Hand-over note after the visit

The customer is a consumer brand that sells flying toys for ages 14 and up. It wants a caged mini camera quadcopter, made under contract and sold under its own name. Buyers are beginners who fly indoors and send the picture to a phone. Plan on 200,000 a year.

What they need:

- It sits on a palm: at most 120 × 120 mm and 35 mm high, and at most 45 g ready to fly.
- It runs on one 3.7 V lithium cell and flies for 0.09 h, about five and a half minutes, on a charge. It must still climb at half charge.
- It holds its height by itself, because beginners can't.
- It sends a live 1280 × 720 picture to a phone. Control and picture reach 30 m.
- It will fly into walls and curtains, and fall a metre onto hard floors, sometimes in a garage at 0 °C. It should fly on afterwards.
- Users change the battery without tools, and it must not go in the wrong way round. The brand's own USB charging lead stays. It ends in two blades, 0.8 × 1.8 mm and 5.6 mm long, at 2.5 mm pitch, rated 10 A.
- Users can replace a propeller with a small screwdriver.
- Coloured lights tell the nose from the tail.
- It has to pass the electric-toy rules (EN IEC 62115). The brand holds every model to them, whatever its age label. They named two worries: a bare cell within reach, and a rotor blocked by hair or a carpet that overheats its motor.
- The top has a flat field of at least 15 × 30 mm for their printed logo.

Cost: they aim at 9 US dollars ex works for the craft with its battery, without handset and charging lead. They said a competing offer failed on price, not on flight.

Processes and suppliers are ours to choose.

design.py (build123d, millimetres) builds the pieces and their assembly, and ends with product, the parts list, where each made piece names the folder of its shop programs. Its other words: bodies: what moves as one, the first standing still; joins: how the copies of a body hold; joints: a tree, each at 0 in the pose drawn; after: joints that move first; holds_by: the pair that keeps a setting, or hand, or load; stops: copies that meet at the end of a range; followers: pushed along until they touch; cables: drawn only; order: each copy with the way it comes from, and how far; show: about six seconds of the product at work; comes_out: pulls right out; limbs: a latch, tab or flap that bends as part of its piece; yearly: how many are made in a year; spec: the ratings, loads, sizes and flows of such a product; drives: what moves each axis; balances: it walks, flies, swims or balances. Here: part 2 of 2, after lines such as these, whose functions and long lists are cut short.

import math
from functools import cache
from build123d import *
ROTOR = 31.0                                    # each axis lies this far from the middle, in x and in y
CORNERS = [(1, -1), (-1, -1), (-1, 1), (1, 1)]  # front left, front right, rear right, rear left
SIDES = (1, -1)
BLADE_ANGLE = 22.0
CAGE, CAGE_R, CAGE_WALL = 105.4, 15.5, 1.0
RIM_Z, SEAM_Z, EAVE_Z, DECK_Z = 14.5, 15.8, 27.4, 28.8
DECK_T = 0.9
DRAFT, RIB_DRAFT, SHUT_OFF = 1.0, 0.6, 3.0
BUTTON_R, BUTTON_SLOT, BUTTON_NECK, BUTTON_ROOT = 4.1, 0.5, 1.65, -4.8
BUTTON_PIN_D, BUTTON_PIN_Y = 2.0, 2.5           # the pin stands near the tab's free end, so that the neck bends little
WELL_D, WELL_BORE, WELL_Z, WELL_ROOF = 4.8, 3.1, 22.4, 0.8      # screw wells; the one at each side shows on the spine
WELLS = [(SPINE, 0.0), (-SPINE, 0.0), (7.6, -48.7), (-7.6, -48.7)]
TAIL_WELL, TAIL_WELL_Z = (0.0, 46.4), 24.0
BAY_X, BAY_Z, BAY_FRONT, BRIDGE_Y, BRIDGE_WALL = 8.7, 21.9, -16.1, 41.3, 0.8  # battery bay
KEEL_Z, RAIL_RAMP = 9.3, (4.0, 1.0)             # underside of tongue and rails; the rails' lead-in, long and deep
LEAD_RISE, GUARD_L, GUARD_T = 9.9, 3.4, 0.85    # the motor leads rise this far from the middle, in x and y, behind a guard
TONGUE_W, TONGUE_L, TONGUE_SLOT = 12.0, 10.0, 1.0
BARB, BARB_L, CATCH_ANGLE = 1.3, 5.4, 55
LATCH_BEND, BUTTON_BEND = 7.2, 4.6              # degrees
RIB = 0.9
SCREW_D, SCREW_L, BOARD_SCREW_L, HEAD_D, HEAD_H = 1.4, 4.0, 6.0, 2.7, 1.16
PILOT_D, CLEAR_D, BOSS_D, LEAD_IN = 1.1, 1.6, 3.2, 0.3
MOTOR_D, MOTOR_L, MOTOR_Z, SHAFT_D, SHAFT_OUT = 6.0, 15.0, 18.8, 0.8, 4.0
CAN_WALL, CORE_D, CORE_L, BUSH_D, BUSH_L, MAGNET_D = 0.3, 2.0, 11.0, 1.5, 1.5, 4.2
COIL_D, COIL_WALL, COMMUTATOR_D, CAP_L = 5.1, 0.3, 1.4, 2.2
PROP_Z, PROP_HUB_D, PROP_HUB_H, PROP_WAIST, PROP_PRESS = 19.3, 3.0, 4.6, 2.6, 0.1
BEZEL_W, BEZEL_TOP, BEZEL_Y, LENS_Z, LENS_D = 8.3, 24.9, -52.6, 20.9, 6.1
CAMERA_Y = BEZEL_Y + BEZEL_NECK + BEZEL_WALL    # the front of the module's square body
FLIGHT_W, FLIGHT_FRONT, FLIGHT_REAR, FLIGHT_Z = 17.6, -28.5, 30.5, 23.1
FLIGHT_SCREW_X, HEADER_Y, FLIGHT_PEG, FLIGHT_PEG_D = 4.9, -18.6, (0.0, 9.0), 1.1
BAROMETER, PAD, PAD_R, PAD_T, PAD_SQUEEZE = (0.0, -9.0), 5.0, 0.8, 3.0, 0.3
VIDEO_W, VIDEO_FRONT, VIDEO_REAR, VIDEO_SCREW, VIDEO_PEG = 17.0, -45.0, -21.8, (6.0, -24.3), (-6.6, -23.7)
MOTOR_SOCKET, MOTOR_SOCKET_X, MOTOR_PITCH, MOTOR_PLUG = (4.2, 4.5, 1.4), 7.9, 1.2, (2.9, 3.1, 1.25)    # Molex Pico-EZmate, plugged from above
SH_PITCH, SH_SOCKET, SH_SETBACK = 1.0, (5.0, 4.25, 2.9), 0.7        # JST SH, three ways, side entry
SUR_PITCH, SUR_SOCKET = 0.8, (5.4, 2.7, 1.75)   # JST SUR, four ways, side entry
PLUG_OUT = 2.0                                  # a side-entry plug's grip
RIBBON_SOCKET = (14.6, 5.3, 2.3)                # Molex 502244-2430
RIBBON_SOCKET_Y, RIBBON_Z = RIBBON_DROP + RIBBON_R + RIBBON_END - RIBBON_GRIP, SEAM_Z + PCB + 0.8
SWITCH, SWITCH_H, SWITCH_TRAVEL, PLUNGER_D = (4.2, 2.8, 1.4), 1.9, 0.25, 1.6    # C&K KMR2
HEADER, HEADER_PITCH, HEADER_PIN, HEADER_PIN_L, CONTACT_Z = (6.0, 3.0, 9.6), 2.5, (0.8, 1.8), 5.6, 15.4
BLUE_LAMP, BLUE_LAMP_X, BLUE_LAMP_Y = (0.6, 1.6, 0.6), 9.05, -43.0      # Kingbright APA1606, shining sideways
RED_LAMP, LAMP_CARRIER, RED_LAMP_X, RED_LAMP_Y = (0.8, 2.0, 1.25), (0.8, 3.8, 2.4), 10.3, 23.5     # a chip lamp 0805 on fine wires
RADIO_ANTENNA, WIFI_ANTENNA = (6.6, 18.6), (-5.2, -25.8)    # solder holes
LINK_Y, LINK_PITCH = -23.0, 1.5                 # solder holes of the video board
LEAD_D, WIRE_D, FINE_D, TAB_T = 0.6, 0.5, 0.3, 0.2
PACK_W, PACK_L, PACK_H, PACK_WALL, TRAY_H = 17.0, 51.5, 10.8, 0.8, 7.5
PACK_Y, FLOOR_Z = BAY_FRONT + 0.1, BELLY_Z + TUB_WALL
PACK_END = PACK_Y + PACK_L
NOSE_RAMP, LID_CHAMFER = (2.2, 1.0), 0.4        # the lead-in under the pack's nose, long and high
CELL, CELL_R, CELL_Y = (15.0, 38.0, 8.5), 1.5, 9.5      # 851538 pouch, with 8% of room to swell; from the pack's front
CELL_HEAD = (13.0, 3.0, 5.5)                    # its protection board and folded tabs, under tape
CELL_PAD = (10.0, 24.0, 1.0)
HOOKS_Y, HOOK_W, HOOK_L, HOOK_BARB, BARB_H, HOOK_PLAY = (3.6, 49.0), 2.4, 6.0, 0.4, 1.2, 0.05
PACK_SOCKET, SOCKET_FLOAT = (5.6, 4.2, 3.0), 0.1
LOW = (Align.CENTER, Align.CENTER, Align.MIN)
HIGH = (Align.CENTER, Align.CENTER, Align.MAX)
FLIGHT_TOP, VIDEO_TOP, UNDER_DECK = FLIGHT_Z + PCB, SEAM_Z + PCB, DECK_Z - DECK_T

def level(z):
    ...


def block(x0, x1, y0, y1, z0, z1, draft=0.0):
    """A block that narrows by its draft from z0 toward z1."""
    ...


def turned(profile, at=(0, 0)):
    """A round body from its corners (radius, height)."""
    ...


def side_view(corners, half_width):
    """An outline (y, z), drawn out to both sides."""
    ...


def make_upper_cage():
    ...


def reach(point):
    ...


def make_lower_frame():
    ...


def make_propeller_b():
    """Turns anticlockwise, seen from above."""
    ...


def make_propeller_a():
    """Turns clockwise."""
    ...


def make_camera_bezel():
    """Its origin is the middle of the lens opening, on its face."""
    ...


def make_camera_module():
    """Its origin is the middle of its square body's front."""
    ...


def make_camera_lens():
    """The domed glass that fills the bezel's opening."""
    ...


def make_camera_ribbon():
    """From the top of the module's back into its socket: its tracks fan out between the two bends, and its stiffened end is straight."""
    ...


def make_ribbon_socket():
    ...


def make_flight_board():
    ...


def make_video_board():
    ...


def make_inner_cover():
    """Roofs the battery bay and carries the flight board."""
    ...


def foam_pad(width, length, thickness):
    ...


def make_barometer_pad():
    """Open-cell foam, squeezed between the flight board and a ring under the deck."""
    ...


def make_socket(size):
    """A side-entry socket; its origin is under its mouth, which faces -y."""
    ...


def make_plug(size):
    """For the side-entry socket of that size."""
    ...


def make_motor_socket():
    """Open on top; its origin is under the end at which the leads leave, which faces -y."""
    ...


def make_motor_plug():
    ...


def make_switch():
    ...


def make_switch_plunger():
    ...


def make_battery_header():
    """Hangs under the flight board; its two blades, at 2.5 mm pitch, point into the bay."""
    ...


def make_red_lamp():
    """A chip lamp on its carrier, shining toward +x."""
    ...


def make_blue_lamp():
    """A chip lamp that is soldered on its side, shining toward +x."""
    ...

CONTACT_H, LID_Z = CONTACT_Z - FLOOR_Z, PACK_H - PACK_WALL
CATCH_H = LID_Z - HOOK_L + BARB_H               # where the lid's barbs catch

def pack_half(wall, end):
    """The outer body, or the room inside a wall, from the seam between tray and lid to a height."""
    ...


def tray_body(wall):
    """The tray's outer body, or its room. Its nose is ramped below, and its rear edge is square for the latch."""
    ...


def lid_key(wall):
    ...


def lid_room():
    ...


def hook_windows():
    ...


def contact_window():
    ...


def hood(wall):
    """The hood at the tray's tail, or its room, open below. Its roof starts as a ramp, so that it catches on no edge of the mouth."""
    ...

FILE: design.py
def make_battery_tray():
    """Its tail is a hood, whose end wall is the lip that the pack is pulled by."""
    width, depth, height = (size + 2 * SOCKET_FLOAT for size in PACK_SOCKET)
    with BuildPart() as tray:
        add([tray_body(0), hood(0)])
        add([hood(PACK_WALL), tray_body(PACK_WALL)], mode=Mode.SUBTRACT)

        # A cradle in which the socket floats to meet the blades, with a wall behind it that also ends the cell's room
        back = PACK_WALL + depth
        add(block(-width / 2 - 1.1, width / 2 + 1.1, back, CELL_Y - CELL_HEAD[1] - 0.2, PACK_WALL, CONTACT_H + height / 2 + 0.5, RIB_DRAFT))
        for side in SIDES:
            add(block(side * (width / 2 - 0.7), side * (width / 2 + 0.2), PACK_WALL - 0.2, back + 0.2, PACK_WALL, CONTACT_H - height / 2, RIB_DRAFT))
            add(block(side * width / 2, side * (width / 2 + RIB), PACK_WALL - 0.2, back + 0.2, PACK_WALL, CONTACT_H + height / 2, RIB_DRAFT))
        end = CELL_Y + CELL[1] + 0.2
        add(block(-CELL_PAD[0] / 2, CELL_PAD[0] / 2, end, end + RIB, PACK_WALL, CONTACT_H + 1, RIB_DRAFT))
        add([contact_window(), *hook_windows()], mode=Mode.SUBTRACT)
    return tray.part


def barb_windows():
    """The gaps in the lid's edge through which the mould reaches the barbs."""
    inner = PACK_W / 2 - PACK_WALL - 0.2
    return [block(side * inner, side * PACK_W, y - HOOK_W / 2 - 0.4, y + HOOK_W / 2 + 0.4, PACK_H, CATCH_H, RIB_DRAFT) for side in SIDES for y in HOOKS_Y]


def make_battery_lid():
    """Snaps into the tray by four hooks. Its skirts keep it from bowing over the pad, and its cut-off corner is the pack's key."""
    outer, tip = PACK_W / 2 - PACK_WALL - 0.1, LID_Z - HOOK_L
    hook = [(outer - RIB - 0.1, LID_Z), (outer, LID_Z), (outer, CATCH_H), (outer + 0.1 + HOOK_BARB, CATCH_H), (outer + 0.1 + HOOK_BARB, CATCH_H - 0.3), (outer - 0.1, tip), (outer - RIB, tip)]
    inside, socket_top = PACK_WALL + 0.05, CONTACT_H + PACK_SOCKET[2] / 2 + SOCKET_FLOAT
    rib = [(inside / 2, LID_Z), (inside / 2, TRAY_H), (inside, TRAY_H), (inside, socket_top + 0.6), (inside + LEAD_IN, socket_top), (2.6, socket_top), (2.8, LID_Z)]
    with BuildPart() as lid:
        add(pack_half(0, PACK_H))
        chamfer(lid.edges().group_by(Axis.Z)[-1], LID_CHAMFER)
        add(lid_room(), mode=Mode.SUBTRACT)
        for y in HOOKS_Y:
            with BuildSketch(Plane.XZ.offset(-y)):
                Polygon(*hook, align=None)
                mirror(about=Plane.YZ)
            extrude(amount=HOOK_W / 2, both=True)
        add([lid_key(0), *barb_windows()], mode=Mode.SUBTRACT)

        # Ribs that place it between the tray's end walls; the front ones hold the socket down
        add([side_view(rib, RIB / 2).translate((side * (PACK_SOCKET[0] - RIB) / 2, 0, 0)) for side in SIDES])
        add(side_view([(PACK_L - y, z) for y, z in rib], RIB / 2))
    return lid.part


def make_cell():
    """Its origin is under the pouch's front; the protection board lies ahead of it."""
    with BuildPart() as cell:
        Box(*CELL, align=(Align.CENTER, Align.MIN, Align.MIN))
        fillet(cell.edges().filter_by(Axis.Y), CELL_R)
        with Locations((0, 0, CELL[2] / 2)):
            Box(*CELL_HEAD, align=(Align.CENTER, Align.MAX, Align.CENTER))
    return cell.part


def make_cell_pad():
    """Foam, 0.3 thicker than its room, of which the barbs' play takes back 0.05: it keeps the cell still, and gives way when the cell swells."""
    return foam_pad(*CELL_PAD)


def make_pack_socket():
    with BuildPart() as socket:
        Box(*PACK_SOCKET, align=(Align.CENTER, Align.MIN, Align.CENTER))
        with BuildSketch(Plane.XZ):
            with Locations(*[(side * HEADER_PITCH / 2, 0) for side in SIDES]):
                Rectangle(HEADER_PIN[0] + 0.06, HEADER_PIN[1] + 0.06)
        extrude(amount=0.4 - PACK_SOCKET[1], mode=Mode.SUBTRACT)
    return socket.part


# ---------------------------------------------------------------- motor; the origin is the middle of the can's face

def make_motor_can():
    """The steel shell, with the central tube that carries magnet and bushes."""
    r, inner = MOTOR_D / 2, MOTOR_D / 2 - CAN_WALL
    with BuildPart() as can:
        add(turned([(BUSH_D / 2, 0), (r - 0.25, 0), (r, -0.25), (r, -MOTOR_L), (inner, -MOTOR_L), (inner, -0.4), (CORE_D / 2, -0.4), (CORE_D / 2, -CORE_L), (BUSH_D / 2, -CORE_L)]))
        with PolarLocations(2.05, 4):
            Hole(0.3, 0.4)
    return can.part


def sleeve(outer, inner, length):
    with BuildPart() as part:
        Cylinder(outer / 2, length, align=HIGH)
        Hole(inner / 2)
    return part.part


def make_motor_magnet():
    return sleeve(MAGNET_D, CORE_D, CORE_L - BUSH_L)


def make_motor_bush():
    return sleeve(BUSH_D, SHAFT_D + 0.06, BUSH_L)


def make_motor_coil():
    return sleeve(COIL_D, COIL_D - 2 * COIL_WALL, CORE_L - 0.6)


def make_motor_shaft():
    """With its commutator and the disc that carries the coil."""
    r, disc, end = SHAFT_D / 2, -CORE_L - 0.4, 0.7 - MOTOR_L
    return turned([(0, SHAFT_OUT), (r - 0.1, SHAFT_OUT), (r, SHAFT_OUT - 0.2), (r, disc), (COIL_D / 2, disc), (COIL_D / 2, disc - 0.6), (COMMUTATOR_D / 2, disc - 0.6),
                   (COMMUTATOR_D / 2, end + 0.3), (r, end + 0.3), (r, end), (0, end)])


def make_motor_end_cap():
    r = MOTOR_D / 2 - CAN_WALL
    return turned([(0, 0), (r, 0), (r, CAP_L), (r - 0.6, CAP_L), (r - 0.6, 0.67), (0, 0.67)])


def make_motor_brush():
    with BuildPart() as brush:
        add(block(-1.2, 2.05, COMMUTATOR_D / 2, COMMUTATOR_D / 2 + 0.1, 1.2, 1.9))
        Cylinder(MOTOR_D / 2 - CAN_WALL - 0.6, CAP_L, align=LOW, mode=Mode.INTERSECT)
    return brush.part


def make_screw(length):
    r, head = SCREW_D / 2, HEAD_D / 2
    with BuildPart() as screw:
        add(turned([(0, -length), (0.15, -length), (r, 1.12 - length), (r, 0), (head, 0), (head, 0.67), (0.95, HEAD_H), (0, HEAD_H)]))
        with BuildSketch(level(HEAD_H)):
            Rectangle(1.5, 0.35)
            Rectangle(0.35, 1.5)
        extrude(amount=-0.7, mode=Mode.SUBTRACT)
    return screw.part


# ---------------------------------------------------------------- leads

def lead(d, colour, corners, body="frame"):
    """A lead along straight runs, with a bend of a little over three diameters' radius at each corner."""
    points = [Vector(corner) for corner in corners]
    ways = [(b - a).normalized() for a, b in zip(points, points[1:])]
    through = [(points[0], ways[0])]
    for corner, before, after in zip(points[1:], ways, ways[1:]):
        cut = 3.2 * d * math.tan(math.radians(before.get_angle(after)) / 2)
        through += [(corner - before * cut, before), (corner + after * cut, after)]
    through.append((points[-1], ways[-1]))
    kept = [through[0]] + [b for a, b in zip(through, through[1:]) if (b[0] - a[0]).length > 0.25]
    return {"d": d, "finish": colour, "through": [[body, [round(v, 3) for v in at], [round(v, 3) for v in way]] for at, way in kept]}


LINK_MOUTH, LAMP_MOUTH = FLIGHT_FRONT + SH_SETBACK, FLIGHT_REAR - SH_SETBACK
MOTOR_COLOURS = {True: {1: "red", 2: "blue"}, False: {1: "white", 2: "black"}}      # of a clockwise motor and of the other, by pin; pin 1 is plus


def motor_pin_y(sx, sy, pin):
    """Where a pin of a motor's socket lies. The sockets face outward, so pin 1 is the front one on the left and the rear one on the right."""
    return sy * LEAD_RISE + sx * (pin - 1.5) * MOTOR_PITCH


def motor_lead(sx, sy, pin):
    """From the end cap, up the duct, along the channel, up between the guard and the spine's wall, and into the plug."""
    y = motor_pin_y(sx, sy, pin)
    aside = math.copysign(LEAD_D / 2 + 0.01, abs(y) - LEAD_RISE)

    def diagonal(r, z):
        return sx * (ROTOR - (r + aside) / math.sqrt(2)), sy * (ROTOR - (r - aside) / math.sqrt(2)), z
    duct, rise, high, foot, low = MOTOR_D / 2 + 0.5, reach((LEAD_RISE, LEAD_RISE)) - aside, FLIGHT_TOP + 0.9, 1.4, SEAM_Z - 1
    return lead(LEAD_D, MOTOR_COLOURS[sx != sy][pin] + " plastic", [diagonal(-0.4, MOTOR_Z - MOTOR_L), diagonal(-0.4, foot), diagonal(duct, foot), diagonal(duct, low), diagonal(rise, low),
                                                                    (sx * LEAD_RISE, y, high), (sx * MOTOR_SOCKET_X, y, high)])


def link_lead(way, colour):
    """From the flight board's three-way plug to the video board."""
    x, pad, back, high, low = way * SH_PITCH, way * LINK_PITCH, LINK_MOUTH - PLUG_OUT, FLIGHT_TOP + SH_SOCKET[2] / 2, BAY_Z - 1
    return lead(WIRE_D, colour + " plastic", [(x, back, high), (x, back - 3, high), (x, back - 3, low), (pad, LINK_Y, low), (pad, LINK_Y, VIDEO_TOP)])


def lamp_lead(side, pole):
    """From a red lamp, up behind the spine's wall and round the flight board's tail to its own contact of the four-way plug; plus is the outer one."""
    x, y, pin, back = side * (RED_LAMP_X - LAMP_CARRIER[0] / 2), RED_LAMP_Y - pole / 2, side * (1 + pole / 2) * SUR_PITCH, LAMP_MOUTH + PLUG_OUT
    high, turn = FLIGHT_TOP + SUR_SOCKET[2] / 2, back + 2 - pole / 2
    over, wide = high + pole / 4, side * (FLIGHT_W / 2 - 0.2)
    return lead(FINE_D, ("black", "red")[pole > 0] + " plastic", [(x, y, SEAM_Z + LAMP_CARRIER[2]), (x, y, over), (wide, y + 4, over), (wide, turn, over), (pin, turn, high), (pin, back, high)])


def antennas():
    """Two stiff quarter-wave wires of about 31 mm, bent to shape, clear of walls and bosses: the radio's runs to the tail, the Wi-Fi's stands in the nose."""
    (u, v), nose, high = WIFI_ANTENNA, RIBBON_SOCKET_Y + RIBBON_SOCKET[1] - 1, FLIGHT_TOP + 2.6
    return [lead(WIRE_D, "white plastic", [(*RADIO_ANTENNA, FLIGHT_TOP), (*RADIO_ANTENNA, high), (RADIO_ANTENNA[0] - 1, TAIL_WELL[1] + 1, high)]),
            lead(WIRE_D, "grey plastic", [(u, v, VIDEO_TOP), (u, v, BAY_Z - 1.4), (u, nose, BAY_Z - 1.4), (u, nose, high), (-u, nose, high)])]


def cell_tab(side):
    x, socket_top = side * HEADER_PITCH / 2, CONTACT_Z + PACK_SOCKET[2] / 2
    return lead(TAB_T, "nickel", [(x, PACK_Y + CELL_Y - CELL_HEAD[1], socket_top + 1), (x, PACK_Y + PACK_SOCKET[1], socket_top + 1), (x, PACK_Y + PACK_SOCKET[1], socket_top)], "battery")


if __name__ == "__main__":
    motors = [Pos(sx * ROTOR, sy * ROTOR, MOTOR_Z) for sx, sy in CORNERS]
    caps = [motor * Pos(0, 0, -MOTOR_L) for motor in motors]
    hubs = [Pos(sx * ROTOR, sy * ROTOR, PROP_Z) * Rot(0, 0, BLADE_ANGLE) for sx, sy in CORNERS]
    two_ways = [Pos(sx * MOTOR_SOCKET_X, sy * LEAD_RISE, FLIGHT_TOP) * Rot(0, 0, 90 * sx) for sx, sy in CORNERS]
    link, lamps = Pos(0, LINK_MOUTH, FLIGHT_TOP), Pos(0, LAMP_MOUTH, FLIGHT_TOP) * Rot(0, 0, 180)
    case_screws = [Pos(*at, top - WELL_ROOF) * Rot(180, 0, 0) for at, top in [*[(at, WELL_Z) for at in WELLS], (TAIL_WELL, TAIL_WELL_Z)]]
    pack, camera = Pos(0, PACK_Y, FLOOR_Z), Pos(0, CAMERA_Y, LENS_Z)
    can, magnet, bush, coil, shaft, cap, brush = make_motor_can(), make_motor_magnet(), make_motor_bush(), make_motor_coil(), make_motor_shaft(), make_motor_end_cap(), make_motor_brush()
    propeller_a, propeller_b, socket, plug = make_propeller_a(), make_propeller_b(), make_motor_socket(), make_motor_plug()
    blue_lamp, red_lamp = make_blue_lamp(), make_red_lamp()
    screw, board_screw = make_screw(SCREW_L), make_screw(BOARD_SCREW_L)
    assembly = Compound(children=[
        Location() * make_lower_frame(),  # Lower frame-1
        Location() * make_upper_cage(),  # Upper cage-1
        *[place * propeller_a for place in hubs[0::2]],  # Propeller A
        *[place * propeller_b for place in hubs[1::2]],  # Propeller B
        *[place * can for place in motors],  # Motor can
        *[place * Pos(0, 0, -BUSH_L) * magnet for place in motors],  # Motor magnet
        *[place * Pos(0, 0, z) * bush for place in motors for z in (0, BUSH_L - CORE_L)],  # Motor bush
        *[place * shaft for place in motors],  # Motor shaft
        *[place * Pos(0, 0, -1) * coil for place in motors],  # Motor coil
        *[place * cap for place in caps],  # Motor end cap
        *[place * Rot(0, 0, turn) * brush for place in caps for turn in (0, 180)],  # Motor brush
        Pos(0, BEZEL_Y, LENS_Z) * make_camera_bezel(),  # Camera bezel-1
        camera * make_camera_module(),  # Camera module-1
        camera * make_camera_lens(),  # Camera lens-1
        Pos(0, 0, RIBBON_Z) * make_camera_ribbon(),  # Camera ribbon-1
        Pos(0, 0, SEAM_Z) * make_video_board(),  # Video board-1
        Pos(0, RIBBON_SOCKET_Y, VIDEO_TOP) * make_ribbon_socket(),  # Ribbon socket-1
        Pos(0, 0, BAY_Z) * make_inner_cover(),  # Inner cover-1
        Pos(0, 0, FLIGHT_Z) * make_flight_board(),  # Flight board-1
        Pos(0, BUTTON_PIN_Y, FLIGHT_TOP) * make_switch(),  # Power switch-1
        Pos(0, BUTTON_PIN_Y, FLIGHT_TOP) * make_switch_plunger(),  # Switch plunger-1
        Pos(*BAROMETER, FLIGHT_TOP) * make_barometer_pad(),  # Barometer pad-1
        Pos(0, HEADER_Y, FLIGHT_Z) * make_battery_header(),  # Battery header-1
        *[place * socket for place in two_ways],  # Two-way socket
        *[place * plug for place in two_ways],  # Two-way plug
        link * make_socket(SH_SOCKET),  # Three-way socket-1
        link * make_plug(SH_SOCKET),  # Three-way plug-1
        lamps * make_socket(SUR_SOCKET),  # Four-way socket-1
        lamps * make_plug(SUR_SOCKET),  # Four-way plug-1
        *[Pos(side * BLUE_LAMP_X, BLUE_LAMP_Y, VIDEO_TOP) * Rot(0, 0, 90 - 90 * side) * blue_lamp for side in SIDES],  # Blue lamp
        *[Pos(side * RED_LAMP_X, RED_LAMP_Y, SEAM_Z) * Rot(0, 0, 90 - 90 * side) * red_lamp for side in SIDES],  # Red lamp
        pack * make_battery_tray(),  # Battery tray-1
        pack * make_battery_lid(),  # Battery lid-1
        pack * Pos(0, CELL_Y, PACK_WALL) * make_cell(),  # Cell-1
        pack * Pos(0, CELL_Y + CELL[1] / 2, PACK_WALL + CELL[2]) * make_cell_pad(),  # Cell pad-1
        pack * Pos(0, PACK_WALL + SOCKET_FLOAT, CONTACT_H) * make_pack_socket(),  # Pack socket-1
        *[place * screw for place in [*case_screws, Pos(*VIDEO_SCREW, VIDEO_TOP)]],  # Screw
        *[Pos(side * FLIGHT_SCREW_X, HEADER_Y, FLIGHT_TOP) * board_screw for side in SIDES],  # Board screw
    ])

DARK, BLUE = "#37322f plastic", "#1c9df0 plastic"
# Motors 1 and 3, under Propeller A, are the set's clockwise pair
MOTOR = "coreless brushed DC motor 0615, 3.7 V 1.5 A, 19000 rpm a volt, 0.52 ohm, shaft 0.8 x 4, from a set of two clockwise (red plus, blue minus) and two anticlockwise (white plus, black minus)"
CAMERA_UNIT = "fixed-focus camera module OV2640, 8 x 8 mm, 2.8 V, 24-way ribbon 13 mm long"
TACT_SWITCH = "tactile switch C&K KMR231GLFS, 32 V 50 mA, 3 N"
ROTORS = ["front left", "front right", "rear right", "rear left"]
PROPELLERS = ["Propeller A-1", "Propeller B-1", "Propeller A-2", "Propeller B-2"]
UP, DOWN, FORE, AFT = [0, 0, 1], [0, 0, -1], [0, -1, 0], [0, 1, 0]
PLUGS, SOCKETS = ([f"Three-way {half}-1", f"Four-way {half}-1", *[f"Two-way {half}-{n}" for n in range(1, 5)]] for half in ("plug", "socket"))


def copies(piece, first, last):
    return [f"{piece}-{n}" for n in range(first, last + 1)]


def motor_parts(n):
    return [f"Motor {part}-{n}" for part in ("can", "magnet", "shaft", "coil", "end cap")] + copies("Motor bush", 2 * n - 1, 2 * n) + copies("Motor brush", 2 * n - 1, 2 * n)


def put(what, way, travel):
    return {"put": [what] if isinstance(what, str) else what, "from": way, "travel": travel}


def spin(turns, seconds, more=(0, 0, 0, 0)):
    return {"move": {name: (-1) ** (k + 1) * 360 * (turns + more[k]) for k, name in enumerate(ROTORS)}, "seconds": seconds, "steady": True}


product = {
    "name": "Caged mini camera quadcopter",
    "yearly": 200000,
    "pieces": {
        "Lower frame": {"folder": "lower_frame", "material": "PP", "finish": DARK},     # PP impact copolymer, tough in a cold crash
        "Upper cage": {"folder": "upper_cage", "material": "PP", "finish": DARK},     # PP impact copolymer, tough in a cold crash
        "Propeller A": {"folder": "propeller_a", "material": "PP", "finish": BLUE},
        "Propeller B": {"folder": "propeller_b", "material": "PP", "finish": BLUE},
        "Camera bezel": {"folder": "camera_bezel", "material": "PP", "finish": DARK},
        "Inner cover": {"folder": "inner_cover", "material": "PP", "finish": DARK},
        "Battery tray": {"folder": "battery_tray", "material": "PP V0", "finish": DARK},
        "Battery lid": {"folder": "battery_lid", "material": "PP V0", "finish": DARK},
        "Flight board": {"folder": "flight_board", "material": "FR4", "finish": "green plastic"},
        "Video board": {"folder": "video_board", "material": "FR4", "finish": "red plastic"},
        "Barometer pad": {"folder": "barometer_pad", "material": "foam", "finish": "black foam"},
        "Cell pad": {"folder": "cell_pad", "material": "foam", "finish": "black foam"},
        "Motor can": {"bought": MOTOR, "material": "steel", "finish": "nickel", "grams": 0.65},
        "Motor magnet": {"bought": MOTOR, "material": "NdFeB", "finish": "dark grey paint", "grams": 0.62},
        "Motor bush": {"bought": MOTOR, "material": "sintered bronze", "finish": "bronze", "grams": 0.012},
        "Motor shaft": {"bought": MOTOR, "material": "steel", "finish": "steel", "grams": 0.1},
        "Motor coil": {"bought": MOTOR, "material": "copper", "finish": "copper", "grams": 0.25},
        "Motor end cap": {"bought": MOTOR, "material": "PA6", "finish": "light grey plastic", "grams": 0.05},
        "Motor brush": {"bought": MOTOR, "material": "phosphor bronze", "finish": "brass", "grams": 0.002},
        "Camera module": {"bought": CAMERA_UNIT, "material": "PC", "finish": "black plastic", "grams": 0.35},
        "Camera lens": {"bought": CAMERA_UNIT, "material": "glass", "finish": "#2b3f4a plastic", "grams": 0.02},
        "Camera ribbon": {"bought": CAMERA_UNIT, "material": "PET", "finish": "#b8741a plastic", "grams": 0.04},
        "Ribbon socket": {"bought": "ribbon socket Molex 502244-2430, 24 ways at 0.5 mm", "material": "PA6", "finish": "white plastic", "grams": 0.2},
        "Power switch": {"bought": TACT_SWITCH, "material": "steel", "finish": "steel", "grams": 0.04},
        "Switch plunger": {"bought": TACT_SWITCH, "material": "PA6", "finish": "black plastic", "grams": 0.002},
        "Battery header": {"bought": "battery blade header, 2 poles at 2.5 mm, right angle, 10 A", "material": "PA6", "finish": "black plastic", "grams": 0.25},
        "Pack socket": {"bought": "battery blade socket, 2 poles at 2.5 mm, 10 A", "material": "PA6", "finish": "white plastic", "grams": 0.12},
        "Two-way socket": {"bought": "socket Molex Pico-EZmate 78171-0002, 2.5 A", "material": "PA6", "finish": "#e8dfc8 plastic", "grams": 0.05},
        "Two-way plug": {"bought": "keyed plug Molex Pico-EZmate 78172-0002 on AWG 28, 2.5 A", "material": "PA6", "finish": "white plastic", "grams": 0.03},
        "Three-way socket": {"bought": "socket JST SM03B-SRSS-TB, 1 A", "material": "PA6", "finish": "#e8dfc8 plastic", "grams": 0.06},
        "Three-way plug": {"bought": "keyed plug JST SHR-03V-S-B, 1 A", "material": "PA6", "finish": "white plastic", "grams": 0.04},
        "Four-way socket": {"bought": "socket JST SM04B-SURS-TF, 0.5 A", "material": "PA6", "finish": "#e8dfc8 plastic", "grams": 0.04},
        "Four-way plug": {"bought": "keyed plug JST 04SUR-36L, 0.2 A", "material": "PA6", "finish": "white plastic", "grams": 0.02},
        "Blue lamp": {"bought": "side-view chip LED Kingbright APA1606, blue, 3 V 20 mA", "material": "PC", "finish": "#2a6bff plastic", "grams": 0.002},
        "Red lamp": {"bought": "wired chip LED 0805 on a carrier, red, 2 V 20 mA", "material": "PC", "finish": "#f01820 plastic", "grams": 0.02},
        "Cell": {"bought": "lithium-polymer pouch cell 851538, 3.7 V 350 mAh 25 C, 41 long with its thermistor and 12 A protection circuit, which also cuts off a reversed charger", "finish": "aluminium", "grams": 8.5},
        "Screw": {"bought": f"TAPPING {SCREW_D}x{SCREW_L:g}"},
        "Board screw": {"bought": f"TAPPING {SCREW_D}x{BOARD_SCREW_L:g}"},
    },
    "bodies": {
        "frame": ["Lower frame-1", "Upper cage-1"],
        **{name + " rotor": [f"Motor shaft-{n}", f"Motor coil-{n}", propeller] for n, (name, propeller) in enumerate(zip(ROTORS, PROPELLERS), 1)},
        "battery": ["Battery tray-1", "Battery lid-1", "Cell-1", "Cell pad-1", "Pack socket-1"],
        "plunger": ["Switch plunger-1"],
    },
    "joins": [
        ["Upper cage-1", "Lower frame-1", "press"],
        *[[can, "Lower frame-1", "press"] for can in copies("Motor can", 1, 4)],
        *[[propeller, f"Motor shaft-{n}", "press"] for n, propeller in enumerate(PROPELLERS, 1)],
        *[[part, "Flight board-1", "solder"] for part in ["Power switch-1", "Battery header-1", *SOCKETS]],
        # The plugs hold by their own friction lock and come out by hand
        *[[plug, socket, "press"] for plug, socket in zip(PLUGS, SOCKETS)],
        *[[part, "Video board-1", "solder"] for part in ["Ribbon socket-1", *copies("Blue lamp", 1, 2)]],
        *[[lamp, "Lower frame-1", "press"] for lamp in copies("Red lamp", 1, 2)],
        ["Camera module-1", "Camera bezel-1", "press"],
        ["Camera bezel-1", "Lower frame-1", "press"],
        ["Barometer pad-1", "Flight board-1", "glue"],      # at its rim only, so that the sensor's port stays open
        ["Cell pad-1", "Cell-1", "glue"],
        ["Battery lid-1", "Battery tray-1", "snap"],
    ],
    "joints": [
        *[{"name": name, "type": "hinge", "on": "frame", "moves": name + " rotor", "at": [sx * ROTOR, sy * ROTOR, MOTOR_Z], "axis": UP} for name, (sx, sy) in zip(ROTORS, CORNERS)],
        {"name": "pack", "type": "slide", "on": "frame", "moves": "battery", "at": [0, PACK_Y, CONTACT_Z], "axis": AFT, "range": [0, CAGE / 2 - PACK_Y + 2], "comes_out": True,
         "after": {"latch": LATCH_BEND}, "holds_by": ["Battery tray-1", "Lower frame-1"]},
        # A finger bends the deck's round tab, whose pin presses the plunger
        {"name": "power", "type": "slide", "on": "frame", "moves": "plunger", "at": [0, BUTTON_PIN_Y, FLIGHT_TOP + SWITCH_H], "axis": DOWN, "range": [0, SWITCH_TRAVEL]},
    ],
    "limbs": [
        {"name": "latch", "of": "Lower frame-1", "box": [[-TONGUE_W / 2 - 0.5, PACK_END - TONGUE_L, KEEL_Z - 1], [TONGUE_W / 2 + 0.5, PACK_END + BARB_L + 0.2, FLOOR_Z + BARB + 0.5]],
         "at": [0, PACK_END - TONGUE_L, (KEEL_Z + FLOOR_Z) / 2], "axis": [-1, 0, 0], "range": [0, LATCH_BEND]},
        # Only the round tab bends; the square box also takes in four corners of the deck
        {"name": "button", "of": "Upper cage-1", "box": [[-BUTTON_R, BUTTON_ROOT, FLIGHT_TOP], [BUTTON_R, BUTTON_R, DECK_Z + 1]],
         "at": [0, BUTTON_ROOT, DECK_Z - DECK_T / 2], "axis": [-1, 0, 0], "range": [0, BUTTON_BEND]},
    ],
    "followers": [{"joint": "power", "between": ["Switch plunger-1", "button"], "toward": -1}],
    "stops": [{"joint": "pack", "at": 0, "between": ["Battery tray-1", "Lower frame-1"]}],
    # Direct drive, 0.50 mN m an ampere. Hover at 39 g: 34,300 rpm, 0.51 mN m, 1.1 A. With 0.10 ohm in the pack and 0.10 in each motor's branch, full throttle behind
    # the grilles gives 44,400 rpm, 1.8 A and 1.7 times the weight on a fresh cell, 41,700 rpm and 1.5 times at half charge (3.85 V), and 1.3 times nearly empty (3.6 V).
    # Rated is the motor's 1.5 A, peak the board's current limit of 2.4 A, each less the brushes' friction.
    "drives": [{"joint": name, "by": [f"Motor can-{n}", f"Motor shaft-{n}"], "rated": 0.0007, "peak": 0.0011, "speed": 250000} for n, name in enumerate(ROTORS, 1)],
    "balances": True,
    # VBAT: the cell, 3.7 V (3.0 to 4.2), 3.5 A in hover, 7.5 A at full throttle and 10 A at most, through its protection circuit, the pack socket and header J7.
    #   The pack is charged outside the craft by the kit's USB lead, which has the charger in its plug and ends in the same blade header; the pack's own circuit reads the thermistor and cuts off a reversed charger.
    # VSW: VBAT behind MOSFET Q6, 0.35 A. The button turns it on and the controller holds it.
    # +3V0: regulator U4 from VSW, 20 mA, for controller and radio U1, inertial sensor U2, barometer U3 and comparators U5 and U6, all on the flight board.
    # Stop: a press tells the controller to stop the motors. Held for about 2 s, the button shuts U4 down by itself, whatever the controller does: the gate pull-downs
    #   stop all four motors, and the latch drops. R28 in the serial line keeps the video board from feeding the controller meanwhile.
    # Motors 1 to 4: VBAT on pin 1 of sockets J1 to J4 (the red or white lead), MOSFETs Q1 to Q4 with flyback diodes on pin 2, two 0.6 mm leads each through duct and channel.
    #   They are pulsed at 100 kHz. At 2.4 A in a motor's shunt its comparator trips an input of the controller, whose event hardware ends that pulse, so that the MOSFET
    #   is never half on, at the start or when blocked. The controller stops all four if the trips last 0.3 s,
    #   or once any motor has been held below flying throttle for 2 s.
    # Video board: VSW, 0.3 A, and one serial line, socket J5, three 0.5 mm leads. A buck-boost converter keeps its +3V3 down to 2.4 V at the cell; +2V8 and +1V2 feed the
    #   camera through its ribbon. It gives off 0.9 W in flight, and is told to idle once the rotors have stood for half a minute.
    # Red lamps: VSW, 10 mA each, MOSFET Q5, socket J6, which no motor plug fits, two 0.3 mm leads a lamp. Blue lamps: on the video board, from its +3V3, 8 mA each.
    # Antennas: one wire soldered to each board; their far ends are open.
    "cables": [
        *[motor_lead(sx, sy, pin) for sx, sy in CORNERS for pin in (1, 2)],
        link_lead(-1, "red"), link_lead(0, "black"), link_lead(1, "white"),
        *[lamp_lead(side, pole) for side in SIDES for pole in SIDES],
        *antennas(),
        *[cell_tab(side) for side in SIDES],
    ],
    "order": [
        {"put": ["Lower frame-1"]},
        *[put(motor_parts(n), UP, 20) for n in range(1, 5)],
        {"group": "camera head", "steps": [{"put": ["Camera bezel-1"]}, put(["Camera module-1", "Camera lens-1", "Camera ribbon-1"], AFT, 10)]},
        {"group": "camera", "steps": [{"put": ["Video board-1"]}, put(["Ribbon socket-1", *copies("Blue lamp", 1, 2)], UP, 5), put("@camera head", FORE, 10)]},
        put("@camera", UP, 20),
        put("Screw-6", UP, 15),
        put(copies("Red lamp", 1, 2), UP, 15),
        put("Inner cover-1", UP, 10),
        {"group": "flight controller", "steps": [{"put": ["Flight board-1"]}, put(["Power switch-1", "Switch plunger-1"], UP, 5), put(SOCKETS, UP, 5),
                                                 put("Battery header-1", DOWN, 5), put("Barometer pad-1", UP, 5)]},
        put("@flight controller", UP, 20),
        put(copies("Board screw", 1, 2), UP, 12),
        put("Three-way plug-1", FORE, 5),
        put("Four-way plug-1", AFT, 5),
        put(copies("Two-way plug", 1, 4), UP, 5),
        put(PROPELLERS, UP, 10),
        put("Upper cage-1", UP, 20),
        put(copies("Screw", 1, 5), DOWN, 25),
        {"group": "battery pack", "steps": [{"put": ["Battery tray-1"]}, put("Pack socket-1", UP, 10), put("Cell-1", UP, 12), put("Cell pad-1", UP, 16), put("Battery lid-1", UP, 20)]},
        put("@battery pack", AFT, 72),
    ],
    "show": [
        {"move": {"button": BUTTON_BEND}, "seconds": 0.4},
        {"light": True, "seconds": 0.3},
        {"move": {"button": 0}, "seconds": 0.3},
        spin(1, 1.0),                   # arming
        spin(5, 1.5),                   # hover
        spin(9, 1.5, (0, 0, 2, 2)),     # the rear pair runs faster: forward
        spin(13, 1.5, (2, 0, 4, 2)),    # one diagonal runs faster: yaw
    ],
    "spec": {"size": [CAGE, CAGE, DECK_Z], "grams": 35, "volts": 3.7, "watts": 12, "run_hours": 0.09},
}
